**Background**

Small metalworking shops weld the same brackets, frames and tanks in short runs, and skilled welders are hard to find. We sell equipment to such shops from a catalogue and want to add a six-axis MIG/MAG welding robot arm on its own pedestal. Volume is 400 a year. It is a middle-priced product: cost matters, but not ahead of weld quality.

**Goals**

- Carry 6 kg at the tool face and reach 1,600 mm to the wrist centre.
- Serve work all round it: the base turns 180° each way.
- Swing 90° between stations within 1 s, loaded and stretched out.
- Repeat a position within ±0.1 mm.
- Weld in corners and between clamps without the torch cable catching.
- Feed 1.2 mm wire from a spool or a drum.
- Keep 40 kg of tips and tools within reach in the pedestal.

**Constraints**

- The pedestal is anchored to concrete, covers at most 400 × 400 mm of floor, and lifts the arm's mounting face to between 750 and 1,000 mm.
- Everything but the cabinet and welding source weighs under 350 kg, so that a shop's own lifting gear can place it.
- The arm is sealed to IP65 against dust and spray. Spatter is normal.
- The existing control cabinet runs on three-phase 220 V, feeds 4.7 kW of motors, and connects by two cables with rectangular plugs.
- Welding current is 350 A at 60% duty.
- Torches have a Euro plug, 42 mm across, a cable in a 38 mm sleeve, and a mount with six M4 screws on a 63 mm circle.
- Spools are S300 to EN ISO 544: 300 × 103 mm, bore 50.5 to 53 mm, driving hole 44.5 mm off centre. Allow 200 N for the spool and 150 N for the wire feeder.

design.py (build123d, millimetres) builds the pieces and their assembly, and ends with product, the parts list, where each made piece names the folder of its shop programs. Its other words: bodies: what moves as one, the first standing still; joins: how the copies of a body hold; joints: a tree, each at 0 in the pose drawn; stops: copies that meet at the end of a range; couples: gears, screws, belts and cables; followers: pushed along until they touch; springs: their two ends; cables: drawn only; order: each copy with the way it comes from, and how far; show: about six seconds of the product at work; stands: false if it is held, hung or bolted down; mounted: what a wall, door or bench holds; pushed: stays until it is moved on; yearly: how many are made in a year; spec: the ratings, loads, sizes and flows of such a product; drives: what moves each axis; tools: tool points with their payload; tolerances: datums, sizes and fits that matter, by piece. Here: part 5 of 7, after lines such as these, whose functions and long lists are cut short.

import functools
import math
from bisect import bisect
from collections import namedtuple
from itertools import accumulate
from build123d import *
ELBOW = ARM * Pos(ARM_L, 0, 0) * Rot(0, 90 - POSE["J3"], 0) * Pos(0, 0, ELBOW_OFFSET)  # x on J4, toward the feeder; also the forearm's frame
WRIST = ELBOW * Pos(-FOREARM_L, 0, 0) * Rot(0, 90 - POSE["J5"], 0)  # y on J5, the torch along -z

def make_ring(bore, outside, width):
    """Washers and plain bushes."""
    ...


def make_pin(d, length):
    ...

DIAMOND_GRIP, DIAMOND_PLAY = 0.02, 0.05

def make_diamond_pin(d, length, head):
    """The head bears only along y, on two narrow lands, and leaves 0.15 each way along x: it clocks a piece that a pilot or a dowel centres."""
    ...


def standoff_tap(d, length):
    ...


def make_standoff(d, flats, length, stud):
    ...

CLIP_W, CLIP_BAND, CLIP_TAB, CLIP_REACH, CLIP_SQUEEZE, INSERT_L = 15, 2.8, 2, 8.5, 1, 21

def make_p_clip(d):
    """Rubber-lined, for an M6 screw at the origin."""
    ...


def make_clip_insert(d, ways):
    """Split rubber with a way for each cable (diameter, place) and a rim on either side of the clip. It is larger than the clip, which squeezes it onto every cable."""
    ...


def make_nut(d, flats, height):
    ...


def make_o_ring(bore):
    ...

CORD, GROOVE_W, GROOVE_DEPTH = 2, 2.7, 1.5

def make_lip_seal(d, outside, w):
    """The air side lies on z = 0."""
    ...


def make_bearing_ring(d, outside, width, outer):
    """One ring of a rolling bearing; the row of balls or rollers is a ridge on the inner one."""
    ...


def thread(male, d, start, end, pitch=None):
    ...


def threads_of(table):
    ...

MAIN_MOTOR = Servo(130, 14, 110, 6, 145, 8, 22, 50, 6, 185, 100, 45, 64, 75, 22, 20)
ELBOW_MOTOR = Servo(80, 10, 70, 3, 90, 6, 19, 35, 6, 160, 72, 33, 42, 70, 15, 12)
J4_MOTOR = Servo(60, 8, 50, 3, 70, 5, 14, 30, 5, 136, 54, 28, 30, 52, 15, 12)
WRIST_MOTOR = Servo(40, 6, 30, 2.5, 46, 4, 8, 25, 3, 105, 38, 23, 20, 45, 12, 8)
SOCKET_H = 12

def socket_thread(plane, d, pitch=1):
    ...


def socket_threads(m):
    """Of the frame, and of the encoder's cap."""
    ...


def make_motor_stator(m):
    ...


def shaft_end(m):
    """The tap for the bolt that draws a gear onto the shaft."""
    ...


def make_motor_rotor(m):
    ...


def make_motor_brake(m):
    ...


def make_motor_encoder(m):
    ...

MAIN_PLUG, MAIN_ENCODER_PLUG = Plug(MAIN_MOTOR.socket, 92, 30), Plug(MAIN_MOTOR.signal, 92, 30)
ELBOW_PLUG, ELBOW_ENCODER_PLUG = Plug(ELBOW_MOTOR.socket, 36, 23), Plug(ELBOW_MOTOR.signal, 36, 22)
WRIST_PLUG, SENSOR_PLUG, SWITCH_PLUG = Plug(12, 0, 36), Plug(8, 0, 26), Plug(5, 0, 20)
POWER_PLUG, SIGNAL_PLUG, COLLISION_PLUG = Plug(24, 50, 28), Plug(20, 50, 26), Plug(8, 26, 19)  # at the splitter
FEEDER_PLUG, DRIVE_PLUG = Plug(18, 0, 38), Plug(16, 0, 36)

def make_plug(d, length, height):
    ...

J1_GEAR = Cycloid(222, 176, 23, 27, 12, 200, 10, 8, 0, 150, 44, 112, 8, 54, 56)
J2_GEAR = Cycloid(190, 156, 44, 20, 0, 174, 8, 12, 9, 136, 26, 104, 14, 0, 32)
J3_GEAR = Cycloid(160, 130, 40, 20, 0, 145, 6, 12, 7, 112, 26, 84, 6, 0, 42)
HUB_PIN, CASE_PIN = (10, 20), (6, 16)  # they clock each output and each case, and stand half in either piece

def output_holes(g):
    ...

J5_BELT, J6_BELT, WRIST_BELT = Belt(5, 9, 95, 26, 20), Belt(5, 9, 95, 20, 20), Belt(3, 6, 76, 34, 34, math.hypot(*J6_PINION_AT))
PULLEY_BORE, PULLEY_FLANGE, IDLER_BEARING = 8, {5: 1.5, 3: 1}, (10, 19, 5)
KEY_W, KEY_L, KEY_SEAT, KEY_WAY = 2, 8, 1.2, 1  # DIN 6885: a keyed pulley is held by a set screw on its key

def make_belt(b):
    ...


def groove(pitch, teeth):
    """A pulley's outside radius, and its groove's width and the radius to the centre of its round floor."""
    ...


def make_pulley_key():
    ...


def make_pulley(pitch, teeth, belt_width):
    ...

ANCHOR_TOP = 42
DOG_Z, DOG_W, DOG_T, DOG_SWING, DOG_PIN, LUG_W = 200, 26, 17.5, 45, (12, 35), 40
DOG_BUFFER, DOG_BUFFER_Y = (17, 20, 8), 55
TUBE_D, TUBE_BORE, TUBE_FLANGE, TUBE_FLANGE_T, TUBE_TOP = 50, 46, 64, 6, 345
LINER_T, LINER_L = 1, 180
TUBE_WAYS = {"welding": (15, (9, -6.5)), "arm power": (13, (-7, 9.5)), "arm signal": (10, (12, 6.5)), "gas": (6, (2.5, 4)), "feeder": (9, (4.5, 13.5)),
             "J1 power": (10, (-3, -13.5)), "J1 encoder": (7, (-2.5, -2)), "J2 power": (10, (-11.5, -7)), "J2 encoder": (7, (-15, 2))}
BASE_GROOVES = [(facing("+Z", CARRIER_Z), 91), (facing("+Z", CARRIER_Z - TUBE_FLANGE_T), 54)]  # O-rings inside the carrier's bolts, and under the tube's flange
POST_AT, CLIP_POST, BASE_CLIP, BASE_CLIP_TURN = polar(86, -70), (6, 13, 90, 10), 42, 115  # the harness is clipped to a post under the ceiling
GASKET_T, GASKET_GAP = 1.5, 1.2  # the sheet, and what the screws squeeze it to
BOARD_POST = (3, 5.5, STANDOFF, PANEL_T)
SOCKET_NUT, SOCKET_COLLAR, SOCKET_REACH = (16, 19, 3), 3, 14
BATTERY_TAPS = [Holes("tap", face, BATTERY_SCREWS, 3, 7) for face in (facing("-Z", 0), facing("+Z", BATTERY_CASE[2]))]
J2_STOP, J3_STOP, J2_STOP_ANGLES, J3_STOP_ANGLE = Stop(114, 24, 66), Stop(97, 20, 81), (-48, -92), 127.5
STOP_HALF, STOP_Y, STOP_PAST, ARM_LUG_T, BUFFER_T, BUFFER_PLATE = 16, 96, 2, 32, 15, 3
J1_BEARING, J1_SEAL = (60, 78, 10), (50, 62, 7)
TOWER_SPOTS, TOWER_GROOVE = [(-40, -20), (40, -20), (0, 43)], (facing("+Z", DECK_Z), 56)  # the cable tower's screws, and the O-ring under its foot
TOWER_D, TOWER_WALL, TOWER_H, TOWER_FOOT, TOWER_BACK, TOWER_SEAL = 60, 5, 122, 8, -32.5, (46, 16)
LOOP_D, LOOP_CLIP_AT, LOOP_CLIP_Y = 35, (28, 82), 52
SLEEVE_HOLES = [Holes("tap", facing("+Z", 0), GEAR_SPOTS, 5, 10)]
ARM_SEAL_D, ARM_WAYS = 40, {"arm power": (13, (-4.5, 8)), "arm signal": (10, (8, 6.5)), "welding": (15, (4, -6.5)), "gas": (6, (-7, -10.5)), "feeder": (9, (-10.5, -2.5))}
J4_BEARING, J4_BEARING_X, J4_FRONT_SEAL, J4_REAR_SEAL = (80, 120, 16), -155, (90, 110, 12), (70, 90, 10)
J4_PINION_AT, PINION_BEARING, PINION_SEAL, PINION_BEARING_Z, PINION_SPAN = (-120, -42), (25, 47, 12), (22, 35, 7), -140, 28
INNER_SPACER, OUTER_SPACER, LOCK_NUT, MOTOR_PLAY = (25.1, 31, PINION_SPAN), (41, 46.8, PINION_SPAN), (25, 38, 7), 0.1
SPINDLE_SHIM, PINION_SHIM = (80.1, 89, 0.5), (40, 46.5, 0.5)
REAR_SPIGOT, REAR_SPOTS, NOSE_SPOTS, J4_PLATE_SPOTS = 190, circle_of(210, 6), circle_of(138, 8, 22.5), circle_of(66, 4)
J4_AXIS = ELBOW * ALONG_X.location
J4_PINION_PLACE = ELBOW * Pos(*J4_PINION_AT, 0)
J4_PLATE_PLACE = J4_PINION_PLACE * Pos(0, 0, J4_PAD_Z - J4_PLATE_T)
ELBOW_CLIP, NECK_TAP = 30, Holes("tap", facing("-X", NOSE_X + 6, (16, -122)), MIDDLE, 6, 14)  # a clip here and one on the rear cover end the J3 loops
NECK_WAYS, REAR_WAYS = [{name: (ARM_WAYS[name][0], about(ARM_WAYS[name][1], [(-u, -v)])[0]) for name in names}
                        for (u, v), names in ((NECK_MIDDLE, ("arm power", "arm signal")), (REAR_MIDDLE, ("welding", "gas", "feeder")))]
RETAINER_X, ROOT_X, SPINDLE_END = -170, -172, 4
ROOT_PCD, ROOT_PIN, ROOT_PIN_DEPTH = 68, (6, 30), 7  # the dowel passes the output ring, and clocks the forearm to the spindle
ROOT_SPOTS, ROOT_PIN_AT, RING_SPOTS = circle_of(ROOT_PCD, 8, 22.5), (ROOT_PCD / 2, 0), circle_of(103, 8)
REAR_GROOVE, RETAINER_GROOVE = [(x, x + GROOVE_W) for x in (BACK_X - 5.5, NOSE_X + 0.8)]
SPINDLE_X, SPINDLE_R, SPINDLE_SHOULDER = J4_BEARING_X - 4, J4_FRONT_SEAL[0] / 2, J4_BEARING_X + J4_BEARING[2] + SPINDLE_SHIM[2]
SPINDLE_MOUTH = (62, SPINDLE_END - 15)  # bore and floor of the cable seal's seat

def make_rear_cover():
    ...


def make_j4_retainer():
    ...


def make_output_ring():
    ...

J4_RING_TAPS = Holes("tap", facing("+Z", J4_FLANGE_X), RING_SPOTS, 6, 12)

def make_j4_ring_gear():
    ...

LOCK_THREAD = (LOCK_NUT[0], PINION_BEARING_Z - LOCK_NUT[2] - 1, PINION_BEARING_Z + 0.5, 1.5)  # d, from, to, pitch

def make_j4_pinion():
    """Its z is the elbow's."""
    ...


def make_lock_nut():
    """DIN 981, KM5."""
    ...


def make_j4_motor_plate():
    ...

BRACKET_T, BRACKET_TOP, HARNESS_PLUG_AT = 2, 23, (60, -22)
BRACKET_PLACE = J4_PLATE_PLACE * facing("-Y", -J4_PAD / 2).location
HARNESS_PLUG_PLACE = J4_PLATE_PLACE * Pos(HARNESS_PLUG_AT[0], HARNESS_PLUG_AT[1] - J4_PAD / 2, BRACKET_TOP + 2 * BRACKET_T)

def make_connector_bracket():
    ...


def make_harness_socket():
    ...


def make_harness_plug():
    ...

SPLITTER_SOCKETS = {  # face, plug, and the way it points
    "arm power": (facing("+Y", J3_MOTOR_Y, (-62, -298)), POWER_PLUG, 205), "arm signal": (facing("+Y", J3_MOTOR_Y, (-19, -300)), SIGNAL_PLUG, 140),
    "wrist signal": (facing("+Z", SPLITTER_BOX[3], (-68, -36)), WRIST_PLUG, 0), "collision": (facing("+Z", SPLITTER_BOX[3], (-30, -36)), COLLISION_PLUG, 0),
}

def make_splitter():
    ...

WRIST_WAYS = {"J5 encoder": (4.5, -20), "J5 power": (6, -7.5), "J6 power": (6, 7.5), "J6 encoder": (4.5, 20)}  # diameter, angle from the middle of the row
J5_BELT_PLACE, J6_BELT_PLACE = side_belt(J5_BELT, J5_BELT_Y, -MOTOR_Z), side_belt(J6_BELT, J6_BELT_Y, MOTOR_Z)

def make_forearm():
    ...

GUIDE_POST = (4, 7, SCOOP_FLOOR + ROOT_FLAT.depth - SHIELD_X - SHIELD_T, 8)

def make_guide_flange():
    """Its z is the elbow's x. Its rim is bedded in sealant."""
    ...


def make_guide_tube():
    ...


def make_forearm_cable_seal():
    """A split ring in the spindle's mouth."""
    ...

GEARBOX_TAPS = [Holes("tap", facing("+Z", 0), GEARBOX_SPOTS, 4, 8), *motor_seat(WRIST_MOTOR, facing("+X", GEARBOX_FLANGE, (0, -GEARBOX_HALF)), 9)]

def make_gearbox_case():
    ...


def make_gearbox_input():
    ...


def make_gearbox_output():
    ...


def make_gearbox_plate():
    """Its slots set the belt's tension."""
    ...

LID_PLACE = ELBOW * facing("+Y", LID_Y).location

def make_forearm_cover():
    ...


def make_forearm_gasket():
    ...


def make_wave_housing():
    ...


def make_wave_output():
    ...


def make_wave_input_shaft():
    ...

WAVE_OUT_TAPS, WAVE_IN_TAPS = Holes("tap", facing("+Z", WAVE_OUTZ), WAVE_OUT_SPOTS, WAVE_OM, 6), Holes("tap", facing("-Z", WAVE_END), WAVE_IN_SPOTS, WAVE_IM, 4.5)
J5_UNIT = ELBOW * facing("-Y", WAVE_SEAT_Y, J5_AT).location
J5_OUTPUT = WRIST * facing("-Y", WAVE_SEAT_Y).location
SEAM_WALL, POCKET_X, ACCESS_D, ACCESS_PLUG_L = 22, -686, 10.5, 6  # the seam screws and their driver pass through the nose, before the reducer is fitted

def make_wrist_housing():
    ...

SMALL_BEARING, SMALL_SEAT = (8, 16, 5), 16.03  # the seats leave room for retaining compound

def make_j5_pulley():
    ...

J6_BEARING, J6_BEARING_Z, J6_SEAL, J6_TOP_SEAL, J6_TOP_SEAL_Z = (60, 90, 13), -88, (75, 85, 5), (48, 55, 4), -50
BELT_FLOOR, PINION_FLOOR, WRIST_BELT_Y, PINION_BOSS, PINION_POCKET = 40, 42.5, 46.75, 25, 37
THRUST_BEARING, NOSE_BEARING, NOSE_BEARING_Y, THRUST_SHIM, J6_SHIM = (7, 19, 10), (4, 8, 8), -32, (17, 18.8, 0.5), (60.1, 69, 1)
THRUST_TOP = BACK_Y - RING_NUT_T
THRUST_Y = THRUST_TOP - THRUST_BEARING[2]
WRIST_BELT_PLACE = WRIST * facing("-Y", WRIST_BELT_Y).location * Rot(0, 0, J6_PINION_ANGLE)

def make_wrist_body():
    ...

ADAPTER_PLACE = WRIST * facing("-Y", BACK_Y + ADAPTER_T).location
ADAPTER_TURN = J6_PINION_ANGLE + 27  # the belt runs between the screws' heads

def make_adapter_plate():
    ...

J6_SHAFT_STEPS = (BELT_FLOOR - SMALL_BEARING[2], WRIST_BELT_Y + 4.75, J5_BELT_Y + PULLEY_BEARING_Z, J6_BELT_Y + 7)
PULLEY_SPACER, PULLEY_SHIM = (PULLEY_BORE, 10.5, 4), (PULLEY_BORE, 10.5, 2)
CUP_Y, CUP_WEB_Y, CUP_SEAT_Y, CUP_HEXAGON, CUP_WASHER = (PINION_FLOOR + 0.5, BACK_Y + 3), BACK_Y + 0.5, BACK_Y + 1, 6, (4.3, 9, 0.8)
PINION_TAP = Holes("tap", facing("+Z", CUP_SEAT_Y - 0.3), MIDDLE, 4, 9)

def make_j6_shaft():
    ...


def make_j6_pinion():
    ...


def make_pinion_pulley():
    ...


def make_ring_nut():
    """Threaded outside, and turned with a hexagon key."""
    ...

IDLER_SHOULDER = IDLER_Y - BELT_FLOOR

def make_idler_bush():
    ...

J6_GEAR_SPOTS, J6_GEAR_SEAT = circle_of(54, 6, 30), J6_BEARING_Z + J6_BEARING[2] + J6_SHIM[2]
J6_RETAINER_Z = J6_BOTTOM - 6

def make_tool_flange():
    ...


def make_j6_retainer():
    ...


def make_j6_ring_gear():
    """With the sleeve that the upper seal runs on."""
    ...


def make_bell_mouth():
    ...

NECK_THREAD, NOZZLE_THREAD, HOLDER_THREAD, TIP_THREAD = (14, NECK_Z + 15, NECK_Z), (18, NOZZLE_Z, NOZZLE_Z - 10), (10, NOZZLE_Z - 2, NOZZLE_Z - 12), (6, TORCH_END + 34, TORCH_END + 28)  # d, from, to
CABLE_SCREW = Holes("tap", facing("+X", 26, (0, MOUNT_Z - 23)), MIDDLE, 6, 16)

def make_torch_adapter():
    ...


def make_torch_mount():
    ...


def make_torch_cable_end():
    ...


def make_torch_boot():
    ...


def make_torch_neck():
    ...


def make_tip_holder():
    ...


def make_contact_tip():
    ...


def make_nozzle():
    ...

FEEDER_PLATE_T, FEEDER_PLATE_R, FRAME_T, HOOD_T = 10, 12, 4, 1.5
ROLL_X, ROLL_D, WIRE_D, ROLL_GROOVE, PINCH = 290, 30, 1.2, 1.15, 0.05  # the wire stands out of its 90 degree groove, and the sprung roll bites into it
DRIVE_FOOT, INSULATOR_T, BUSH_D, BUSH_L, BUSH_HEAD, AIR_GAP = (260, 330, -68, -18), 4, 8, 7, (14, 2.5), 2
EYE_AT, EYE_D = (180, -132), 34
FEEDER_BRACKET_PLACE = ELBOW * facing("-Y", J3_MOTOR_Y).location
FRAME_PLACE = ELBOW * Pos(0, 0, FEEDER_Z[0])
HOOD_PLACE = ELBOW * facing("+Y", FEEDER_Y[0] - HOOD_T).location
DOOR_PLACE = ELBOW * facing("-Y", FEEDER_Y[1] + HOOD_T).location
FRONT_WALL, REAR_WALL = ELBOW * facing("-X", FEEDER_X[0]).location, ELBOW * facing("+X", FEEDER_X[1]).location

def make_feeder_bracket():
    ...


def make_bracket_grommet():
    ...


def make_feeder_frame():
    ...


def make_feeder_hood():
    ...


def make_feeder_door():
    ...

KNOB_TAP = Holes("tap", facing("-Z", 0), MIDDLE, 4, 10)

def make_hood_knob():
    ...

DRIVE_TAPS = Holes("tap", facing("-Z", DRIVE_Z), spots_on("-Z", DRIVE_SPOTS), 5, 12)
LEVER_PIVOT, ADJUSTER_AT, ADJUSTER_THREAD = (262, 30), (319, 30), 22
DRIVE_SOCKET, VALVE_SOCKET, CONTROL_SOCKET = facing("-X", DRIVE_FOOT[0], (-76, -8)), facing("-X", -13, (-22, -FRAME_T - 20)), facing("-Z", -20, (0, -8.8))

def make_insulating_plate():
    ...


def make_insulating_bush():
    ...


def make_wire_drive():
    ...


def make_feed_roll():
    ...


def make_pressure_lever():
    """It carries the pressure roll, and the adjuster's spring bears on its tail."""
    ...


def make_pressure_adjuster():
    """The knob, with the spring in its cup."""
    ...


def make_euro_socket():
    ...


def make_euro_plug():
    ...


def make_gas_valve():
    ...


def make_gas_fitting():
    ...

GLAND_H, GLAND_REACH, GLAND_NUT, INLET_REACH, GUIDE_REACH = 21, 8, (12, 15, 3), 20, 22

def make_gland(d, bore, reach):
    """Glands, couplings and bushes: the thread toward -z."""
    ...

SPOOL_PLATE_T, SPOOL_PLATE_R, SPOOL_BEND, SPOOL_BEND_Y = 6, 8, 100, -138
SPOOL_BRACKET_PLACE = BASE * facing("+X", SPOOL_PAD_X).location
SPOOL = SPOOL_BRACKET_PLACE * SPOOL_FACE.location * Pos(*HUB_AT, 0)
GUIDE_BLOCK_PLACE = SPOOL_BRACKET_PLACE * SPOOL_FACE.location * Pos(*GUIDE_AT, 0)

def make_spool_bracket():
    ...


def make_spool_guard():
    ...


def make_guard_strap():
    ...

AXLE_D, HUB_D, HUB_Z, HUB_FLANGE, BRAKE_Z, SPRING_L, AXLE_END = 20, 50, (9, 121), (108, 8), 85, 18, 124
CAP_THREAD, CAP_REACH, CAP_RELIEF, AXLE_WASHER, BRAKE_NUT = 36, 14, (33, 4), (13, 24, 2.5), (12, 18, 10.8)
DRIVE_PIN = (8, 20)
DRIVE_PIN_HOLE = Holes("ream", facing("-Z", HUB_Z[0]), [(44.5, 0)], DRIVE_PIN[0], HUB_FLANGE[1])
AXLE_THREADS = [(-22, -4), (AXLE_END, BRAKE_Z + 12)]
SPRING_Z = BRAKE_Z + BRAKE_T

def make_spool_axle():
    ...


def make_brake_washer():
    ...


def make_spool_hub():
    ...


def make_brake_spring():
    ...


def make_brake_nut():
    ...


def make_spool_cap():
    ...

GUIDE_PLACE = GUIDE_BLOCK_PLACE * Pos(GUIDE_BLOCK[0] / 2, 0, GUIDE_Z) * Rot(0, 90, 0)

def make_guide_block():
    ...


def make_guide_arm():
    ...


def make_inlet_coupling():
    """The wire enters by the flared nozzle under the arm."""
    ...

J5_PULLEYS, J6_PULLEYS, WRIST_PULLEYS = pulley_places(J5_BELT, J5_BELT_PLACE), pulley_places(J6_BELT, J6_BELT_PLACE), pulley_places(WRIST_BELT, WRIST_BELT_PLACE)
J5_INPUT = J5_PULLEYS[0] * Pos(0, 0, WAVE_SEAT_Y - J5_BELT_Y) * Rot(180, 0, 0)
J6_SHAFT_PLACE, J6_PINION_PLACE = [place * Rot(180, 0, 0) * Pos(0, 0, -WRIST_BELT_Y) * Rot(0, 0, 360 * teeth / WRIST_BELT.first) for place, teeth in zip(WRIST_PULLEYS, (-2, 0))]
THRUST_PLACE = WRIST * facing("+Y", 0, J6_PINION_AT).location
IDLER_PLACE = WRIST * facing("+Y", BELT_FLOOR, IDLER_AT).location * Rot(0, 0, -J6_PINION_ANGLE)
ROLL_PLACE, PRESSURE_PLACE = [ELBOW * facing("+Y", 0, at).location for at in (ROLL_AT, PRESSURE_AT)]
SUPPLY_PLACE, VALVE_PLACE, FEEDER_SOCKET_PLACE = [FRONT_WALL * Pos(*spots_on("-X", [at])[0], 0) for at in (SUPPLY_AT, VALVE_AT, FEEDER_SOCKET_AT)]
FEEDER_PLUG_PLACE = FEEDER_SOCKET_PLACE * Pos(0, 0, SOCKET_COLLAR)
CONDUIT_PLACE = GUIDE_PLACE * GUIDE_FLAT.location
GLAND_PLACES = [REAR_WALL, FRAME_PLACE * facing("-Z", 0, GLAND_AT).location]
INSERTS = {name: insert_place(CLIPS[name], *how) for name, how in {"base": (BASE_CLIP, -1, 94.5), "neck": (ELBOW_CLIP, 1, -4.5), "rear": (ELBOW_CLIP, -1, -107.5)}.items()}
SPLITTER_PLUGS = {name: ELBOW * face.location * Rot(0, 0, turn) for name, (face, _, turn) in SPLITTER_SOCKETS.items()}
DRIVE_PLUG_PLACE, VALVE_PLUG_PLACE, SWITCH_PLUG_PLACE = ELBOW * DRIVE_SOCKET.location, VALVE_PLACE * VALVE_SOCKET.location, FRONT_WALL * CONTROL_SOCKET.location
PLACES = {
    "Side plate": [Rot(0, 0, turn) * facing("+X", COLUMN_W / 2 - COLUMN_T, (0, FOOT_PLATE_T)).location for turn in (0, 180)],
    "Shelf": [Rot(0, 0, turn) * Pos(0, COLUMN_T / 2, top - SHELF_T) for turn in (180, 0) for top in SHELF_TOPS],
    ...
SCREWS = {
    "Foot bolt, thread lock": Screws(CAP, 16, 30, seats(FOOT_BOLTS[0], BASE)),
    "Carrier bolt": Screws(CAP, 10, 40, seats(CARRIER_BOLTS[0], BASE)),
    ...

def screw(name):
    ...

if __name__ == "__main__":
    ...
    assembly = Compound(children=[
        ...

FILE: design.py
        J4_AXIS * make_j4_ring_gear(),  # J4 ring gear-1
        J4_AXIS * Pos(0, 0, SPINDLE_SHOULDER - SPINDLE_SHIM[2]) * make_ring(*SPINDLE_SHIM),  # Spindle shim-1
        J4_AXIS * Pos(*ROOT_PIN_AT, SPINDLE_X + ROOT_PIN_DEPTH) * Rot(180, 0, 0) * make_diamond_pin(*ROOT_PIN, 9),  # Root dowel-1
        J4_AXIS * make_output_ring(),  # Output ring-1
        J4_AXIS * Pos(0, 0, J4_BEARING_X) * make_bearing_ring(*J4_BEARING, False),  # J4 bearing inner ring-1
        J4_AXIS * Pos(0, 0, J4_BEARING_X) * make_bearing_ring(*J4_BEARING, True),  # J4 bearing outer ring-1
        J4_AXIS * make_j4_retainer(),  # J4 retainer-1
        J4_AXIS * Pos(0, 0, sum(RETAINER_GROOVE) / 2) * make_o_ring(J4_BEARING[1] - 2 * GROOVE_DEPTH),  # Retainer O-ring-1
        J4_AXIS * Pos(0, 0, RETAINER_X) * make_lip_seal(*J4_FRONT_SEAL),  # J4 front seal-1
        J4_AXIS * make_rear_cover(),  # Rear cover-1
        J4_AXIS * Rot(180, 0, 0) * make_lip_seal(*J4_REAR_SEAL),  # J4 rear seal-1
        J4_AXIS * Pos(0, 0, sum(REAR_GROOVE) / 2) * make_o_ring(REAR_SPIGOT - 2 * GROOVE_DEPTH),  # Rear O-ring-1
        J4_PINION_PLACE * make_j4_pinion(),  # J4 pinion-1
        *[place * make_bearing_ring(*PINION_BEARING, False) for place in PLACES["Pinion bearing"]],  # Pinion bearing inner ring
        *[place * make_bearing_ring(*PINION_BEARING, True) for place in PLACES["Pinion bearing"]],  # Pinion bearing outer ring
        *[place * make_ring(*PINION_SHIM) for place in PLACES["Pinion shim"]],  # Pinion shim
        J4_PINION_PLACE * Pos(0, 0, PINION_BEARING_Z + PINION_BEARING[2]) * make_ring(*INNER_SPACER),  # Inner spacer-1
        J4_PINION_PLACE * Pos(0, 0, PINION_BEARING_Z + PINION_BEARING[2]) * make_ring(*OUTER_SPACER),  # Outer spacer-1
        J4_PINION_PLACE * Pos(0, 0, PINION_BEARING_Z - LOCK_NUT[2]) * make_lock_nut(),  # Pinion lock nut-1
        J4_PLATE_PLACE * make_j4_motor_plate(),  # J4 motor plate-1

        J4_PLATE_PLACE * Pos(0, 0, 8) * make_lip_seal(*PINION_SEAL),  # Pinion seal-1
        BRACKET_PLACE * make_connector_bracket(),  # Connector bracket-1
        HARNESS_PLUG_PLACE * make_harness_socket(),  # Harness socket-1
        HARNESS_PLUG_PLACE * make_harness_plug(),  # Harness plug-1
        ELBOW * make_splitter(),  # Splitter-1
        SPLITTER_PLUGS["arm power"] * make_plug(*POWER_PLUG),  # Arm power plug-1
        SPLITTER_PLUGS["arm signal"] * make_plug(*SIGNAL_PLUG),  # Arm signal plug-1
        SPLITTER_PLUGS["wrist signal"] * make_plug(*WRIST_PLUG),  # Wrist signal plug-1
        SPLITTER_PLUGS["collision"] * make_plug(*COLLISION_PLUG),  # Collision plug-1
        *[place * make_p_clip(ELBOW_CLIP) for place in PLACES["Elbow clip"]],  # Elbow clip
        INSERTS["neck"] * make_clip_insert(ELBOW_CLIP, NECK_WAYS),  # Neck clip insert-1
        INSERTS["rear"] * make_clip_insert(ELBOW_CLIP, REAR_WAYS),  # Rear clip insert-1
        *[place * screw("J3 case bolt") for place in SCREWS["J3 case bolt"].places],  # J3 case bolt
        *[place * screw("J3 motor screw") for place in SCREWS["J3 motor screw"].places],  # J3 motor screw
        *[place * screw("Rear cover screw") for place in SCREWS["Rear cover screw"].places],  # Rear cover screw
        *[place * screw("J4 retainer screw") for place in SCREWS["J4 retainer screw"].places],  # J4 retainer screw
        *[place * screw("J4 gear screw") for place in SCREWS["J4 gear screw"].places],  # J4 gear screw
        *[place * screw("J4 plate screw") for place in SCREWS["J4 plate screw"].places],  # J4 plate screw
        *[place * screw("J4 motor screw") for place in SCREWS["J4 motor screw"].places],  # J4 motor screw
        *[place * screw("J4 grease screw") for place in SCREWS["J4 grease screw"].places],  # J4 grease screw
        *[place * screw("Bracket screw") for place in SCREWS["Bracket screw"].places],  # Bracket screw
        *[place * screw("Splitter screw") for place in SCREWS["Splitter screw"].places],  # Splitter screw
        ELBOW * make_forearm(),  # Forearm-1
        ELBOW * make_wrist_housing(),  # Wrist housing-1
        *[place * make_pin(6, 20) for place in PLACES["Seam dowel"]],  # Seam dowel
        *[place * make_pin(ACCESS_D + 0.3, ACCESS_PLUG_L) for place in PLACES["Access plug"]],  # Access plug
        J4_AXIS * make_guide_tube(),  # Guide tube-1
        J4_AXIS * make_guide_flange(),  # Guide flange-1
        *[place * make_standoff(*GUIDE_POST) for place in PLACES["Guide post"]],  # Guide post
        J4_AXIS * Pos(0, 0, SPINDLE_END) * make_forearm_cable_seal(),  # Forearm cable seal-1
        *[place * make_gearbox_case() for place in PLACES["Gearbox"]],  # Bevel gearbox case
        *[place * make_gearbox_input() for place in PLACES["Wrist motor"]],  # Bevel gearbox input
        *[place * make_gearbox_output() for place in PLACES["Gearbox output"]],  # Bevel gearbox output
        *[place * make_gearbox_plate() for place in PLACES["Gearbox plate"]],  # Gearbox plate
        *[place * make_motor_stator(WRIST_MOTOR) for place in PLACES["Wrist motor"]],  # Wrist motor stator
        *[place * make_motor_rotor(WRIST_MOTOR) for place in PLACES["Wrist motor"]],  # Wrist motor rotor
        *[place * make_motor_brake(WRIST_MOTOR) for place in PLACES["Wrist motor"]],  # Wrist motor brake
        *[place * make_motor_encoder(WRIST_MOTOR) for place in PLACES["Wrist motor"]],  # Wrist motor encoder
        *[place * make_plug(*WRIST_PLUG) for place in PLACES["Wrist plug"]],  # Wrist plug
        *[place * make_plug(*SENSOR_PLUG) for place in PLACES["Encoder plug"]],  # Encoder plug
        *[place * make_pulley(J6_BELT.pitch, J6_BELT.second, J6_BELT.width) for place in PLACES["Side pulley"]],  # Side pulley
        J5_BELT_PLACE * make_belt(J5_BELT),  # J5 belt-1
        J6_BELT_PLACE * make_belt(J6_BELT),  # J6 belt-1
        J5_PULLEYS[0] * make_j5_pulley(),  # J5 pulley-1
        J5_UNIT * make_wave_housing(),  # J5 reducer housing-1
        J5_OUTPUT * Rot(0, 0, ADAPTER_TURN) * make_wave_output(),  # J5 reducer output-1
        J5_INPUT * make_wave_input_shaft(),  # J5 reducer input-1
        LID_PLACE * Pos(0, 0, -GASKET_T) * make_forearm_gasket(),  # Forearm gasket-1
        LID_PLACE * make_forearm_cover(),  # Forearm cover-1
        *[place * screw("Forearm bolt") for place in SCREWS["Forearm bolt"].places],  # Forearm bolt
        *[place * screw("Guide flange screw") for place in SCREWS["Guide flange screw"].places],  # Guide flange screw
        *[place * screw("Seam screw") for place in SCREWS["Seam screw"].places],  # Seam screw
        *[place * screw("Gearbox screw") for place in SCREWS["Gearbox screw"].places],  # Gearbox screw
        *[place * screw("Wrist motor screw") for place in SCREWS["Wrist motor screw"].places],  # Wrist motor screw
        *[place * screw("Tension screw") for place in SCREWS["Tension screw"].places],  # Tension screw
        *[place * screw("Forearm cover screw") for place in SCREWS["Forearm cover screw"].places],  # Forearm cover screw
        *[place * screw("J5 reducer screw") for place in SCREWS["J5 reducer screw"].places],  # J5 reducer screw
        *[place * screw("J5 pulley screw") for place in SCREWS["J5 pulley screw"].places],  # J5 pulley screw
        ADAPTER_PLACE * make_adapter_plate(),  # Adapter plate-1
        WRIST * make_wrist_body(),  # Wrist body-1
        *[place * make_pin(4, 10) for place in PLACES["Wrist dowel"]],  # Wrist dowel
        J6_SHAFT_PLACE * make_j6_shaft(),  # J6 shaft-1
        J6_PINION_PLACE * make_j6_pinion(),  # J6 pinion-1
        *[place * make_bearing_ring(*SMALL_BEARING, False) for place in PLACES["Small bearing"]],  # Small bearing inner ring
        *[place * make_bearing_ring(*SMALL_BEARING, True) for place in PLACES["Small bearing"]],  # Small bearing outer ring
        J6_PINION_PLACE * Pos(0, 0, THRUST_Y) * make_bearing_ring(*THRUST_BEARING, False),  # Thrust bearing inner ring-1
        J6_PINION_PLACE * Pos(0, 0, THRUST_Y) * make_bearing_ring(*THRUST_BEARING, True),  # Thrust bearing outer ring-1
        THRUST_PLACE * Pos(0, 0, THRUST_Y - THRUST_SHIM[2]) * make_ring(*THRUST_SHIM),  # Thrust shim-1
        THRUST_PLACE * Pos(0, 0, THRUST_TOP) * make_ring_nut(),  # Ring nut-1
        J6_PINION_PLACE * Pos(0, 0, NOSE_BEARING_Y - NOSE_BEARING[2]) * make_ring(*NOSE_BEARING),  # Nose bearing-1
        J6_PINION_PLACE * make_pinion_pulley(),  # Pinion pulley-1
        J6_PINION_PLACE * Pos(0, 0, CUP_SEAT_Y) * make_ring(*CUP_WASHER),  # Pulley washer-1
        IDLER_PLACE * make_idler_bush(),  # Idler bush-1
        IDLER_PLACE * Pos(0, 0, IDLER_SHOULDER) * make_bearing_ring(*IDLER_BEARING, False),  # Idler bearing inner ring-1
        IDLER_PLACE * Pos(0, 0, IDLER_SHOULDER) * make_bearing_ring(*IDLER_BEARING, True),  # Idler bearing outer ring-1
        *[place * make_pulley_key() for place in PLACES["Pulley key"]],  # Pulley key
        J6_SHAFT_PLACE * Pos(0, 0, BELT_FLOOR) * make_ring(*PULLEY_SHIM),  # Pulley shim-1
        J6_SHAFT_PLACE * Pos(0, 0, J6_SHAFT_STEPS[2] + SMALL_BEARING[2]) * make_ring(*PULLEY_SPACER),  # Pulley spacer-1
        *[place * make_pulley(WRIST_BELT.pitch, WRIST_BELT.first, WRIST_BELT.width) for place in PLACES["Wrist pulley"]],  # Wrist pulley
        WRIST_BELT_PLACE * make_belt(WRIST_BELT),  # Wrist belt-1
        WRIST * make_tool_flange(),  # Tool flange-1
        WRIST * make_j6_ring_gear(),  # J6 ring gear-1
        WRIST * make_bell_mouth(),  # Bell mouth-1
        WRIST * Pos(0, 0, J6_GEAR_SEAT - J6_SHIM[2]) * make_ring(*J6_SHIM),  # J6 shim-1
        WRIST * Pos(0, 0, J6_BEARING_Z) * make_bearing_ring(*J6_BEARING, False),  # J6 bearing inner ring-1
        WRIST * Pos(0, 0, J6_BEARING_Z) * make_bearing_ring(*J6_BEARING, True),  # J6 bearing outer ring-1
        WRIST * make_j6_retainer(),  # J6 retainer-1
        WRIST * Pos(0, 0, J6_RETAINER_Z) * make_lip_seal(*J6_SEAL),  # J6 seal-1
        WRIST * Pos(0, 0, J6_TOP_SEAL_Z + J6_TOP_SEAL[2]) * Rot(180, 0, 0) * make_lip_seal(*J6_TOP_SEAL),  # J6 upper seal-1
        *[place * screw("Side pulley screw, thread lock") for place in SCREWS["Side pulley screw, thread lock"].places],  # Side pulley screw, thread lock
        *[place * screw("Wrist pulley screw, thread lock") for place in SCREWS["Wrist pulley screw, thread lock"].places],  # Wrist pulley screw, thread lock
        *[place * screw("Adapter screw, thread lock") for place in SCREWS["Adapter screw, thread lock"].places],  # Adapter screw, thread lock
        *[place * screw("Rim screw") for place in SCREWS["Rim screw"].places],  # Rim screw
        *[place * screw("Pinion pulley screw, thread lock") for place in SCREWS["Pinion pulley screw, thread lock"].places],  # Pinion pulley screw, thread lock
        *[place * screw("Idler screw, thread lock") for place in SCREWS["Idler screw, thread lock"].places],  # Idler screw, thread lock
        *[place * screw("J6 grease screw") for place in SCREWS["J6 grease screw"].places],  # J6 grease screw
        *[place * screw("J6 gear screw") for place in SCREWS["J6 gear screw"].places],  # J6 gear screw
        *[place * screw("J6 retainer screw") for place in SCREWS["J6 retainer screw"].places],  # J6 retainer screw
        WRIST * make_torch_adapter(),  # Torch adapter-1
        WRIST * make_torch_mount(),  # Torch mount-1
        WRIST * make_torch_cable_end(),  # Torch cable end-1
        WRIST * make_torch_boot(),  # Torch boot-1
        WRIST * make_torch_neck(),  # Torch neck-1
        WRIST * make_tip_holder(),  # Tip holder-1
        WRIST * make_contact_tip(),  # Contact tip-1
        WRIST * make_nozzle(),  # Gas nozzle-1
        *[place * screw("Torch adapter screw") for place in SCREWS["Torch adapter screw"].places],  # Torch adapter screw
        *[place * screw("Torch mount screw") for place in SCREWS["Torch mount screw"].places],  # Torch mount screw
        *[place * screw("Torch cable screw") for place in SCREWS["Torch cable screw"].places],  # Torch cable screw
        FEEDER_BRACKET_PLACE * make_feeder_bracket(),  # Feeder bracket-1
        FEEDER_BRACKET_PLACE * Pos(*EYE_AT, 0) * make_bracket_grommet(),  # Bracket grommet-1
        FRAME_PLACE * make_feeder_frame(),  # Feeder frame-1
        HOOD_PLACE * make_feeder_hood(),  # Feeder hood-1
        DOOR_PLACE * make_feeder_door(),  # Feeder door-1
        *[place * make_hood_knob() for place in PLACES["Hood knob"]],  # Hood knob
        ELBOW * make_wire_drive(),  # Wire drive-1
        ROLL_PLACE * make_feed_roll(),  # Feed roll-1
        PRESSURE_PLACE * Pos(0, 0, -6) * make_ring(10, ROLL_D, 12),  # Pressure roll-1
        ELBOW * make_pressure_lever(),  # Pressure lever-1
        ELBOW * Pos(ADJUSTER_AT[0], 0, ADJUSTER_AT[1]) * make_pressure_adjuster(),  # Pressure adjuster-1
        FRAME_PLACE * Pos(0, 0, FRAME_T) * make_insulating_plate(),  # Insulating plate-1
        *[place * make_insulating_bush() for place in PLACES["Insulating bush"]],  # Insulating bush
        FEEDER_PLUG_PLACE * make_plug(*FEEDER_PLUG),  # Feeder plug-1
        DRIVE_PLUG_PLACE * make_plug(*DRIVE_PLUG),  # Drive plug-1
        VALVE_PLUG_PLACE * make_plug(*SENSOR_PLUG),  # Valve plug-1
        SWITCH_PLUG_PLACE * make_plug(*SWITCH_PLUG),  # Switch plug-1
        FRONT_WALL * make_euro_socket(),  # Euro socket-1
        FRONT_WALL * make_euro_plug(),  # Euro plug-1
        VALVE_PLACE * make_gas_valve(),  # Gas valve-1
        VALVE_PLACE * make_gas_fitting(),  # Gas fitting-1
        GLAND_PLACES[0] * make_gland(12, 4, GLAND_REACH),  # Conduit coupling-1
        GLAND_PLACES[1] * make_gland(12, 4, GLAND_REACH),  # Feeder gland-1
        *[place * make_nut(*GLAND_NUT) for place in PLACES["Gland nut"]],  # Gland nut
        *[place * screw("Feeder bracket screw, thread lock") for place in SCREWS["Feeder bracket screw, thread lock"].places],  # Feeder bracket screw, thread lock
        *[place * screw("Feeder frame screw, thread lock") for place in SCREWS["Feeder frame screw, thread lock"].places],  # Feeder frame screw, thread lock
        *[place * screw("Wire drive screw, thread lock") for place in SCREWS["Wire drive screw, thread lock"].places],  # Wire drive screw, thread lock
        *[place * screw("Feeder socket screw") for place in SCREWS["Feeder socket screw"].places],  # Feeder socket screw
        *[place * screw("Hood screw") for place in SCREWS["Hood screw"].places],  # Hood screw
        *[place * screw("Door screw") for place in SCREWS["Door screw"].places],  # Door screw
        *[place * screw("Knob screw") for place in SCREWS["Knob screw"].places],  # Knob screw
        SPOOL_BRACKET_PLACE * make_spool_bracket(),  # Spool bracket-1
        *[place * make_guard_strap() for place in PLACES["Guard strap"]],  # Guard strap
        SPOOL * make_spool_guard(),  # Spool guard-1
        SPOOL * make_spool_axle(),  # Spool axle-1
        *[place * make_ring(*AXLE_WASHER) for place in PLACES["Axle washer"]],  # Axle washer
        SPOOL * Pos(0, 0, -SPOOL_PLATE_T - 13.3) * make_nut(12, 18, 10.8),  # Axle nut-1
        SPOOL * make_spool_hub(),  # Spool hub-1
        SPOOL * Pos(*DRIVE_PIN_HOLE.spots[0], HUB_Z[0]) * make_pin(*DRIVE_PIN),  # Drive pin-1
        SPOOL * Pos(0, 0, BRAKE_Z) * make_brake_washer(),  # Brake washer-1
        SPOOL * Pos(0, 0, SPRING_Z) * make_brake_spring(),  # Brake spring-1
        SPOOL * Pos(0, 0, SPRING_Z + SPRING_L + AXLE_WASHER[2]) * make_brake_nut(),  # Brake nut-1
        SPOOL * Pos(0, 0, HUB_Z[1]) * make_spool_cap(),  # Spool cap-1
        GUIDE_BLOCK_PLACE * make_guide_block(),  # Guide block-1
        GUIDE_PLACE * make_guide_arm(),  # Guide arm-1
        CONDUIT_PLACE * make_inlet_coupling(),  # Inlet coupling-1
        *[place * screw("Spool bracket screw, thread lock") for place in SCREWS["Spool bracket screw, thread lock"].places],  # Spool bracket screw, thread lock
        *[place * screw("Strap screw") for place in SCREWS["Strap screw"].places],  # Strap screw
        *[place * screw("Guard screw") for place in SCREWS["Guard screw"].places],  # Guard screw
        *[place * screw("Guide block screw, thread lock") for place in SCREWS["Guide block screw, thread lock"].places],  # Guide block screw, thread lock
        *[place * screw("Guide arm screw, thread lock") for place in SCREWS["Guide arm screw, thread lock"].places],  # Guide arm screw, thread lock
    ])


# ---------------------------------------------------------------- the product
ORANGE, GREY, BLACK, STEEL, BLACK_STEEL, RUBBER = "#f08a24 paint", "#6b6c70 paint", "#1d1e21 paint", "bright steel", "blackened steel", "black rubber"
IRON, CAST_ALU, ALU, PLATE, SHEET, C45, GEAR_STEEL = "ductile iron", "aluminium A356", "aluminium 6061-T6", "mild steel S235", "steel DC01", "steel C45", "case-hardening steel 16MnCr5"


def made(material, finish, **more):
    return {"material": material, "finish": finish, **more}


def bought(name, material, finish, grams=None, threads=None):
    return {"bought": name, "material": material, "finish": finish, **({"grams": grams} if grams else {}), **({"threads": threads} if threads else {})}


def on_axis(male, d, start, end, pitch=None):
    return thread(male, d, (0, 0, start), (0, 0, end), pitch)


def motor(name, m, rating, grams):
    unit, (frame, cap) = f"AC servo motor {rating}, 24 V brake, 17 bit multi-turn absolute encoder", socket_threads(m)
    return {
        f"{name} stator": bought(unit, "steel", BLACK, 0.66 * grams, frame),
        f"{name} rotor": bought(unit, "steel", STEEL, 0.2 * grams, threads_of(shaft_end(m))),
        f"{name} brake": bought(unit, "steel", BLACK_STEEL, 0.1 * grams),
        f"{name} encoder": bought(unit, "aluminium", BLACK, 0.04 * grams, cap),
    }


def reducer(name, g, rating, grams, input_threads=None):
    unit = f"cycloidal reducer {rating}"
    return {
        f"{name} case": bought(unit, "alloy steel", ORANGE, 0.35 * grams),
        f"{name} output": bought(unit, "alloy steel", STEEL, 0.58 * grams, threads_of(output_holes(g))),
        f"{name} input": bought(unit, "alloy steel", STEEL, 0.07 * grams, input_threads),
    }


def bearing(name, unit, grams):
    return {f"{name} {ring} ring": bought(unit, "bearing steel", STEEL, share * grams) for ring, share in (("inner", 0.43), ("outer", 0.57))}


def lip_seal(sizes):
    return bought("shaft seal {} x {} x {}, NBR".format(*sizes), "rubber NBR", RUBBER)


def o_ring(bore):
    return bought(f"ORING {bore:g}x{CORD}", "rubber NBR", RUBBER)


def belt(b):
    return bought(f"timing belt HTD {b.pitch * b.teeth}-{b.pitch}M-{b.width}, {b.pitch} mm pitch", "rubber CR", RUBBER)


def pulley(b):
    tap = thread(False, 3, (groove(b.pitch, b.second)[0], 0, 0), (PULLEY_BORE / 2 + KEY_WAY, 0, 0))
    return bought(f"timing pulley HTD {b.pitch}M, {b.second} teeth, bore {PULLEY_BORE} with keyway, tapped M3", "aluminium", "aluminium", threads=[tap])


def plug(size, rating, finish="chrome", kind="circular plug"):
    return bought(f"keyed {kind}, coupling thread {size.d} x 1, {'angled' if size.length else 'straight'}, {rating}, IP67", "zinc", finish, size.d ** 2 / 4, [on_axis(False, size.d, 0, SOCKET_H, 1)])


def shim(sizes):
    return bought("shim ring {:.0f} x {:g} x {:g}, picked at assembly in steps of 0.02".format(*sizes), "steel", STEEL)


def relieved_pin(sizes):
    return bought("diamond locating pin {} x {}, hardened, shank p6, head {} under size".format(*sizes, DIAMOND_PLAY), "steel", STEEL)


def p_clip(d):
    return bought(f"rubber-lined P-clip DIN 3016, {d} x {CLIP_W}, for M6", "steel", BLACK_STEEL, 0.7 * d)


def standoff(d, flats, length, stud, material="steel", finish="zinc steel"):
    return bought(f"hexagon standoff M{d} x {length}, male and female", material, finish, threads=[on_axis(True, d, 0, -stud), *threads_of([standoff_tap(d, length)])])


def cable_seal(hole, ways):
    return bought(f"split sealing grommet for a {hole} mm hole, {len(ways)} cables", "rubber NBR", RUBBER)


J4_SET, J6_SET = "hypoid reducer set, lapped pinion and ring gear, 60 to 1, 45 N m", "hypoid reducer set, lapped pinion and ring gear, 50 to 1, 10 N m"
WAVE_UNIT = "strain wave reducer, hollow unit 20, 50 to 1, 25 N m, bore 21"
CONNECTOR_UNIT = "rectangular connector 10B, bulkhead housing with male insert, coded hood, locking lever, 42 poles, 10 A, 250 V, IP65"
SIGNAL_UNIT = CONNECTOR_UNIT.replace("male", "female")
BATTERY_UNIT = "battery case with two-pole socket, leads and gasketed lid, 3.6 V 1 A, IP65"
BEVEL_UNIT, WIRE_UNIT = "spiral bevel gearbox 40, 1 to 1, 3 N m", "wire feed drive, two rolls, sprung pressure lever, insulated feed plate, gear motor 24 V 80 W with encoder, 18 m/min"

PIECES = {
    **{name: made(PLATE, GREY) for name in ("Foot plate", "Web", "Side plate", "Shelf", "Top plate")},
    **{name: made(IRON, ORANGE) for name in ("Base", "Turret", "Lower arm")},
    **{name: made(CAST_ALU, ORANGE) for name in ("Elbow", "Forearm", "Forearm cover", "Wrist body")},
    **{name: made(ALU, ORANGE) for name in ("Rear cover", "J4 retainer", "J4 motor plate", "Wrist housing", "Adapter plate", "J6 retainer")},
    **{name: made(C45, STEEL) for name in ("J4 spindle", "Output ring", "J6 shaft", "Idler bush", "Ring nut")},
    **{name: made(C45, BLACK_STEEL) for name in ("Cable tube", "Stop dog", "Tool flange")},
    **{name: made(GEAR_STEEL, STEEL) for name in ("Centre gear", "J1 pinion")},
    **{name: made(PLATE, BLACK) for name in ("Feeder bracket", "Spool bracket")},
    **{name: made(SHEET, BLACK) for name in ("Feeder frame", "Feeder door", "Guard strap")},
    **{name: made(SHEET, ORANGE) for name in ("Connector plate", "Arm cover")},
    **{name: made(SHEET, "zinc steel") for name in ("Connector bracket", "Gearbox plate", "Bottom cover", "Brake washer")},
    **{name: made("rubber NBR", RUBBER) for name in ("Bottom gasket", "Connector gasket", "Arm gasket", "Forearm gasket")},
    "Feeder hood": made(SHEET, "#3d444d paint"),
    "Spool guard": made(SHEET, "#77767a paint"),
    "Type plate": made("aluminium 5052-H32", "aluminium"),
    "Battery board": made("FR4", "green plastic"),
    **{name: made(ALU, "aluminium") for name in ("J5 pulley", "Pinion pulley")},
    "Torch adapter": made(ALU, BLACK),
    **{name: made(ALU, BLACK) for name in ("Guide arm", "Guide block")},
    "Spool axle": made(C45, "zinc steel"),
    **{name: made("acetal (POM)", "black plastic") for name in ("Spool hub", "Spool cap", "Insulating plate")},
    "Cable tower": made(CAST_ALU, BLACK),
    "Guide flange": made(ALU, BLACK),
    "Guide tube": made(ALU, "black anodised aluminium"),
    "Brake spring": made("spring steel", STEEL),
}
for piece, entry in PIECES.items():
    entry["folder"] = piece.lower().replace(" ", "_")
PIECES |= {
    **{name: {"bought": f"{s.standard} M{s.d}x{s.length}", "finish": BLACK_STEEL} for name, s in SCREWS.items()},
    **motor("Main motor", MAIN_MOTOR, "130, 1.5 kW, 7.2 N m, brake 12 N m", 9000),
    **motor("J3 motor", ELBOW_MOTOR, "80, 1 kW, 3.18 N m, brake 3.2 N m", 3600),
    **motor("J4 motor", J4_MOTOR, "60, 400 W, 1.27 N m, brake 1.3 N m", 1700),
    **motor("Wrist motor", WRIST_MOTOR, "40, 150 W, 0.48 N m, brake 0.5 N m", 750),
    **reducer("J1 reducer", J1_GEAR, "50C, hollow, 32.54 to 1, 490 N m", 14600, threads_of(SLEEVE_HOLES)),
    **reducer("J2 reducer", J2_GEAR, "80N, 171 to 1, 784 N m", 9300),
    **reducer("J3 reducer", J3_GEAR, "42N, 105 to 1, 412 N m", 6300),
    "J4 pinion": bought(J4_SET, "alloy steel", STEEL, 395, [on_axis(True, *LOCK_THREAD)]),
    "J4 ring gear": bought(J4_SET, "alloy steel", STEEL, 1650, threads_of([J4_RING_TAPS])),
    "J6 pinion": bought(J6_SET, "alloy steel", STEEL, 34, threads_of([PINION_TAP])),
    "J6 ring gear": bought(J6_SET, "alloy steel", STEEL, 325),
    "J5 reducer housing": bought(WAVE_UNIT, "alloy steel", "grey steel", 938),
    "J5 reducer output": bought(WAVE_UNIT, "bearing steel", STEEL, 276, threads_of([WAVE_OUT_TAPS])),
    "J5 reducer input": bought(WAVE_UNIT, "alloy steel", STEEL, 120, threads_of([WAVE_IN_TAPS])),
    "Bevel gearbox case": bought(BEVEL_UNIT, "aluminium", "aluminium", 190, threads_of(GEARBOX_TAPS)),
    "Bevel gearbox input": bought(BEVEL_UNIT, "alloy steel", STEEL, 25),
    "Bevel gearbox output": bought(BEVEL_UNIT, "alloy steel", STEEL, 40),
    **bearing("J1 bearing", "thin section ball bearing 6812, 60 x 78 x 10, 11.5 kN", 105),
    **bearing("J4 bearing", "crossed roller bearing 80 x 120 x 16, split outer ring, 42.1 kN", 700),
    **bearing("J6 bearing", "crossed roller bearing 60 x 90 x 13, split outer ring, 24.3 kN", 300),
    **bearing("Pinion bearing", "angular contact ball bearing 7005, 25 x 47 x 12, 11.3 kN", 75),
    **bearing("Small bearing", "sealed ball bearing 688, 8 x 16 x 5, 1.6 kN", 4),
    **bearing("Thrust bearing", "sealed double row angular contact ball bearing 30/7, 7 x 19 x 10, 3.65 kN", 12),
    **bearing("Idler bearing", "sealed ball bearing 6800, 10 x 19 x 5, 1.7 kN", 5),
    "Nose bearing": bought("drawn cup needle bearing HK0408, 4 x 8 x 8, 1.78 kN", "bearing steel", STEEL, 2),
    **{name: lip_seal(sizes) for name, sizes in {"J1 seal": J1_SEAL, "J4 front seal": J4_FRONT_SEAL, "J4 rear seal": J4_REAR_SEAL, "Pinion seal": PINION_SEAL, "J6 seal": J6_SEAL, "J6 upper seal": J6_TOP_SEAL}.items()},
    **{f"{name} O-ring": o_ring(unit.spigot + 2) for name, unit in {"J1": J1_GEAR, "J2": J2_GEAR, "J3": J3_GEAR, "Main motor": MAIN_MOTOR, "J3 motor": ELBOW_MOTOR}.items()},
    "Rear O-ring": o_ring(REAR_SPIGOT - 2 * GROOVE_DEPTH), "Retainer O-ring": o_ring(J4_BEARING[1] - 2 * GROOVE_DEPTH),
    "Carrier O-ring": o_ring(BASE_GROOVES[0][1]), "Tube O-ring": o_ring(BASE_GROOVES[1][1]), "Tower O-ring": o_ring(TOWER_GROOVE[1]),
    "J5 belt": belt(J5_BELT), "J6 belt": belt(J6_BELT), "Wrist belt": belt(WRIST_BELT),
    "Side pulley": pulley(J6_BELT), "Wrist pulley": pulley(WRIST_BELT),
    "Main motor plug": plug(MAIN_PLUG, "23 A, 250 V", kind="servo motor plug"),
    "Main encoder plug": plug(MAIN_ENCODER_PLUG, "7 poles, 3 A, 60 V"),
    "Elbow encoder plug": plug(ELBOW_ENCODER_PLUG, "A-coded, 8 poles, 2 A, 30 V", "#3a3b3e paint"),
    "Elbow plug": plug(ELBOW_PLUG, "16 A, 250 V", "#3a3b3e paint", "servo motor plug"),
    "Wrist plug": plug(WRIST_PLUG, "M-coded, 5 poles and earth, 8 A, 630 V", kind="servo motor plug"),
    "Encoder plug": plug(SENSOR_PLUG, "6 poles, 1.5 A, 30 V"),
    "Arm power plug": plug(POWER_PLUG, "24 poles, 16 A, 400 V"),
    "Arm signal plug": plug(SIGNAL_PLUG, "26 poles, 5 A, 60 V"),
    "Wrist signal plug": plug(WRIST_PLUG, "A-coded, 12 poles, 1.5 A, 30 V"),
    "Collision plug": plug(COLLISION_PLUG, "4 poles, 3 A, 30 V", "#3a3b3e paint"),
    "Feeder plug": plug(FEEDER_PLUG, "8 poles, 12 A, 60 V"),
    "Drive plug": plug(DRIVE_PLUG, "6 poles, 12 A, 60 V"),
    "Valve plug": plug(SENSOR_PLUG, "3 poles, 3 A, 60 V"),
    "Switch plug": plug(SWITCH_PLUG, "4 poles, 1 A, 60 V"),
    "Anchor stud": bought("chemical anchor stud M16, the end above the floor", "steel", "zinc steel", threads=[on_axis(True, 16, 0, -ANCHOR_TOP)]),
    "Anchor washer": {"bought": "ISO7089 M16"}, "Anchor nut": {"bought": "ISO4032 M16"},
    "Axle washer": {"bought": "ISO7089 M12"}, "Axle nut": {"bought": "ISO4032 M12"}, "Brake nut": {"bought": "ISO7040 M12"},
    "Stop pin": bought("coiled spring pin ISO 8748 {} x {}, heavy duty".format(*DOG_PIN), "spring steel", BLACK_STEEL),
    "Foot dowel": {"bought": "ISO2338 10x20"}, "Clocking pin": relieved_pin(HUB_PIN), "Case pin": relieved_pin(CASE_PIN), "Root dowel": relieved_pin(ROOT_PIN),
    "Drive pin": bought("grooved pin ISO 8741 8 x 20", "steel", "zinc steel"),
    "Pulley washer": {"bought": "ISO7089 M4"},
    "Pulley key": bought("parallel key DIN 6885 A 2 x 2 x 8", "steel", STEEL),
    "Seam dowel": {"bought": "ISO2338 6x20"}, "Wrist dowel": {"bought": "ISO2338 4x10"},
    "Pinion washer": bought("shaft end washer 6.6 x 30 x 2", "steel", BLACK_STEEL),
    "Pinion lock nut": bought("slotted lock nut DIN 981 KM5, M25x1.5, set in thread lock", "steel", BLACK_STEEL, threads=[on_axis(False, LOCK_NUT[0], 0, LOCK_NUT[2], LOCK_THREAD[3])]),
    **{name: bought("spacer sleeve {:.0f} x {:g} x {:g}, ground to match the bearing pair".format(*sizes), "steel", STEEL) for name, sizes in (("Inner spacer", INNER_SPACER), ("Outer spacer", OUTER_SPACER))},
    "Gear spacer": bought("ground spacer ring 60 x 65 x 6", "steel", STEEL),
    "Pinion shim": shim(PINION_SHIM), "Spindle shim": shim(SPINDLE_SHIM), "Thrust shim": shim(THRUST_SHIM), "J6 shim": shim(J6_SHIM),
    "Pulley shim": bought("shim ring 8 x 10.5 x 2", "steel", STEEL),
    "Pulley spacer": bought("spacer sleeve 8 x 10.5 x 4", "steel", STEEL),
    "Plug ring": bought("flat sealing ring DIN 7603 10 x 14 x 1, aluminium, for M10", "aluminium", "aluminium"),
    "Earth lug": bought("bare ring terminal 2.5 mm2, M4", "copper", "tin"),
    "Earth washer": bought("serrated lock washer DIN 6798 4.3", "spring steel", "zinc steel"),

    "Grease plug": bought("screw plug DIN908 M10x1, steel, hexagon socket 5", "steel", BLACK_STEEL, threads=[on_axis(True, 10, 0, -8, 1)]),
    "Dog buffer": bought("polyurethane buffer pad {} x {} x {}, 95 Shore A".format(*DOG_BUFFER), "TPU", "black plastic"),
    **{name: bought(f"polyurethane buffer block {stop.width} x {STOP_Y - stop.y} x {BUFFER_T} on a steel plate, 95 Shore A", "TPU", "black plastic") for name, stop in (("Stop buffer", J2_STOP), ("Elbow buffer", J3_STOP))},
    "Base clip": p_clip(BASE_CLIP), "Loop clip": p_clip(LOOP_D), "Elbow clip": p_clip(ELBOW_CLIP),
    **{f"{name} clip insert": bought(f"split rubber cable insert for a {d} mm clip, {len(ways)} cables", "rubber NBR", RUBBER)
       for name, d, ways in (("Base", BASE_CLIP, TUBE_WAYS), ("Neck", ELBOW_CLIP, NECK_WAYS), ("Rear", ELBOW_CLIP, REAR_WAYS))},
    "Bell mouth": bought(f"push-on cable protection bush for {J6_TOP_SEAL[0]} mm tube, polyurethane, 95 Shore A", "TPU", "black plastic"),
    "Clip post": standoff(*CLIP_POST), "Guide post": standoff(*GUIDE_POST),
    "Tube liner": bought(f"PTFE tube {TUBE_BORE} x {LINER_T}, {LINER_L} long, one end flared", "PTFE", "white plastic"),
    "Access plug": bought(f"rubber blanking plug for a {ACCESS_D} mm hole", "rubber NBR", "#f08a24 rubber"),
    "Bracket grommet": bought(f"open rubber grommet for a {EYE_D} mm hole in {FEEDER_PLATE_T} mm plate", "rubber NBR", "#4a4c50 rubber"),
    "Insulating bush": bought(f"insulating shoulder bush for M5, {BUSH_D} x {BUSH_L}", "PA6-GF30", "black plastic"),
    "J1 cable seal": cable_seal(TOWER_SEAL[0], TUBE_WAYS), "Arm cable seal": cable_seal(ARM_SEAL_D, ARM_WAYS), "Forearm cable seal": cable_seal(SPINDLE_MOUTH[0], WRIST_WAYS),
    "Base connector": bought(CONNECTOR_UNIT, "aluminium", "#8d9094 paint", 160),
    "Connector hood": bought(CONNECTOR_UNIT, "aluminium", "#8d9094 paint", 180),
    "Signal connector": bought(SIGNAL_UNIT, "aluminium", "#8d9094 paint", 160),
    "Signal hood": bought(SIGNAL_UNIT, "aluminium", "#8d9094 paint", 180),
    "Welding socket": bought("welding current socket 50-70, insulated, 400 A", "brass", "chrome", 140),
    "Standoff": standoff(*BOARD_POST, "brass", "brass"),
    "Battery": bought("encoder battery pack, primary cells 3.6 V 7.2 Ah, with lead and plug", "ABS", "black plastic", 70),
    "Battery case": bought(BATTERY_UNIT, "ABS", "black plastic", threads=threads_of(BATTERY_TAPS)),
    "Battery lid": bought(BATTERY_UNIT, "ABS", "black plastic"),
    "Feeder socket": bought("keyed circular panel connector M16x1.5, coupling thread 18 x 1, 8 poles, 12 A, 60 V, IP67", "zinc", "chrome", 40,
                            [on_axis(True, SOCKET_NUT[0], 0, -SOCKET_REACH, 1.5), socket_thread(Plane.XY.offset(SOCKET_COLLAR), FEEDER_PLUG.d)]),
    "Socket cap": bought("sealing cap for a circular connector, coupling thread 18 x 1, IP67", "zinc", "chrome", threads=[on_axis(False, FEEDER_PLUG.d, 0, SOCKET_H, 1)]),
    "Socket nut": bought("gland lock nut M16x1.5", "brass", "chrome", threads=[on_axis(False, SOCKET_NUT[0], 0, SOCKET_NUT[2], 1.5)]),
    "Harness socket": bought("keyed circular panel connector M20, 12 poles, 8 A, 400 V, IP67", "zinc", "chrome", 70, [on_axis(True, 20, 0, -18, 1)]),
    "Harness plug": bought("keyed circular plug M20, 12 poles, 8 A, 400 V, IP67", "zinc", "chrome", 80, [on_axis(False, 20, -BRACKET_T, -19, 1)]),
    "Splitter": bought("potted harness junction box, power and signal in separate chambers, four keyed sockets, 16 A, 400 V, IP67", "PA6", "black plastic", 240, [socket_thread(face, size.d) for face, size, _ in SPLITTER_SOCKETS.values()]),
    "Torch mount": bought("torch mount with two-channel collision switch, insulated, 400 A", "aluminium", "chrome", 750, [on_axis(False, *NECK_THREAD, 1), *threads_of([CABLE_SCREW])]),
    "Torch cable end": bought("torch cable power pin with gas seal, insulated ferrule and four switch contacts, 400 A", "brass", "brass", 150),
    "Torch boot": bought("torch mount boot", "rubber", RUBBER),
    "Torch neck": bought("straight robot torch neck, air cooled, 350 A at 60%", "stainless steel", "stainless steel", 220, [on_axis(True, *NECK_THREAD, 1), on_axis(True, *NOZZLE_THREAD, 1), on_axis(False, *HOLDER_THREAD, 1)]),
    "Tip holder": bought("tip holder with gas diffuser, M10x1 to M6", "brass", "brass", threads=[on_axis(True, *HOLDER_THREAD, 1), on_axis(False, *TIP_THREAD)]),
    "Contact tip": bought("contact tip M6 for 1.2 mm wire", "copper", "copper", threads=[on_axis(True, *TIP_THREAD)]),
    "Gas nozzle": bought("gas nozzle, conical, 18 mm, with insulating bush", "copper", "copper", threads=[on_axis(False, *NOZZLE_THREAD, 1)]),
    "Wire drive": bought(WIRE_UNIT, "aluminium", "#3d444d paint", 2600, [*threads_of([DRIVE_TAPS]), socket_thread(DRIVE_SOCKET, DRIVE_PLUG.d),
                                                                         thread(True, 5, *[(ADJUSTER_AT[0], 0, ADJUSTER_AT[1] + z) for z in (0, ADJUSTER_THREAD)])]),
    "Feed roll": bought(WIRE_UNIT, "steel", STEEL, 95),
    "Pressure roll": bought(WIRE_UNIT, "steel", STEEL, 55),
    "Pressure lever": bought(WIRE_UNIT, "steel", STEEL, 80),
    "Pressure adjuster": bought(WIRE_UNIT, "steel", "black plastic", 25, [on_axis(False, 5, 0, ADJUSTER_THREAD + 4)]),
    "Euro socket": bought("Euro torch socket with guide tube and four control pins, insulated, 400 A", "brass", "brass", 180, [on_axis(True, 33, 8, 20, 2), socket_thread(CONTROL_SOCKET, SWITCH_PLUG.d)]),
    "Euro plug": bought("Euro torch plug with union nut, 400 A", "brass", "chrome", 220, [on_axis(False, 33, 8.5, 20, 2)]),
    "Gas valve": bought("gas solenoid valve 24 V 6 W, 10 bar, M10x1", "brass", "brass", 130, [on_axis(False, 10, -FRAME_T, -FRAME_T - 9, 1), socket_thread(VALVE_SOCKET, SENSOR_PLUG.d)]),
    "Gas fitting": bought("push-in fitting M10x1 for 6 mm hose", "brass", "chrome", threads=[on_axis(True, 10, 0, -FRAME_T - 7, 1)]),
    "Gas inlet": bought("push-in bulkhead union M12x1.5 for 6 mm hose", "brass", "chrome", threads=[on_axis(True, 12, 0, -INLET_REACH, 1.5)]),
    "Feeder gland": bought("cable gland M12x1.5, cable 3.5 to 7 mm", "PA6", "black plastic", threads=[on_axis(True, 12, 0, -GLAND_REACH, 1.5)]),
    "Conduit coupling": bought("wire conduit quick coupling M12x1.5", "PA6", "black plastic", threads=[on_axis(True, 12, 0, -GLAND_REACH, 1.5)]),
    "Gland nut": bought("gland lock nut M12x1.5", "brass", "chrome", threads=[on_axis(False, 12, 0, GLAND_NUT[2], 1.5)]),
    "Inlet coupling": bought("wire conduit quick coupling M16 with inlet nozzle", "PA6", "white plastic", threads=[on_axis(True, 16, 0, -GUIDE_REACH)]),
    "Hood knob": bought("cylindrical knob 18, M4 bush", "PA6", "black plastic", threads=threads_of([KNOB_TAP])),
}
PIECES["Spool axle"]["threads"] = [on_axis(True, 12, *ends) for ends in AXLE_THREADS]


def each(*names):
    """All copies of these pieces; a name with a number is one copy."""
    count = lambda name: len(SCREWS[name].places) if name in SCREWS else len(PLACES.get(name, [0]))
    return [copy for name in names for copy in ([name] if name.rpartition("-")[2].isdigit() else [f"{name}-{k + 1}" for k in range(count(name))])]


def some(name, first, last):
    return [f"{name}-{k}" for k in range(first, last + 1)]


def parts(name, number, *kinds):
    return [f"{name} {kind}-{number}" for kind in kinds]


def point(frame, *at):
    return [round(v, 3) for v in (frame * Pos(*at)).position]


def way(frame, *direction):
    return [round(v, 6) for v in (frame * Pos(*direction)).position - frame.position]


FIXED, RINGS, UNIT = ("stator", "brake", "encoder"), ("inner ring", "outer ring"), ("case", "output", "input")
BODIES = {
    "base": each("Foot plate"),
    "stop dog": each("Stop dog"),
    "turret": each("Turret", "J1 reducer case", "J1 O-ring", "J1 bearing outer ring", "J1 seal", "J1 case bolt", "J1 motor screw", "J2 motor screw", "Main motor O-ring", "Main motor plug", "Main encoder plug", "J2 reducer case", "J2 O-ring", "J2 case bolt",
                   *some("Grease plug", 2, 4), *some("Plug ring", 2, 4), "Spool bracket", "Spool bracket screw, thread lock", "Guard strap", "Strap screw", "Spool guard", "Guard screw", "Spool axle", "Axle washer", "Axle nut", "Brake washer", "Brake spring", "Brake nut",
                   "Guide block", "Guide block screw, thread lock", "Guide arm", "Guide arm screw, thread lock", "Inlet coupling",
                   "Case pin-1", "Case pin-2", "Cable tower", "Tower O-ring", "Tower screw", "J1 cable seal", "Loop clip", "Clip screw-4") + parts("Main motor", 1, *FIXED) + parts("Main motor", 2, *FIXED),
    "spool hub": each("Spool hub", "Drive pin", "Spool cap"),
    "J1 centre gear": each("J1 reducer input", "Centre gear", "Centre gear screw", "Gear spacer", "J1 bearing inner ring"),
    "J1 rotor": each("Main motor rotor-1", "J1 pinion", "Pinion washer", "Pinion screw, thread lock"),
    "J2 rotor": each("Main motor rotor-2", "J2 reducer input", "Draw bolt, thread lock-1"),
    "lower arm": each("Lower arm", "J2 reducer output", "J3 reducer output", "J2 hub bolt", "J3 hub bolt", "Clocking pin-3", "Clocking pin-4", "Stop buffer", "Elbow buffer", "Buffer screw", "Arm gasket", "Arm cover", "Arm cable seal", "Arm cover screw"),
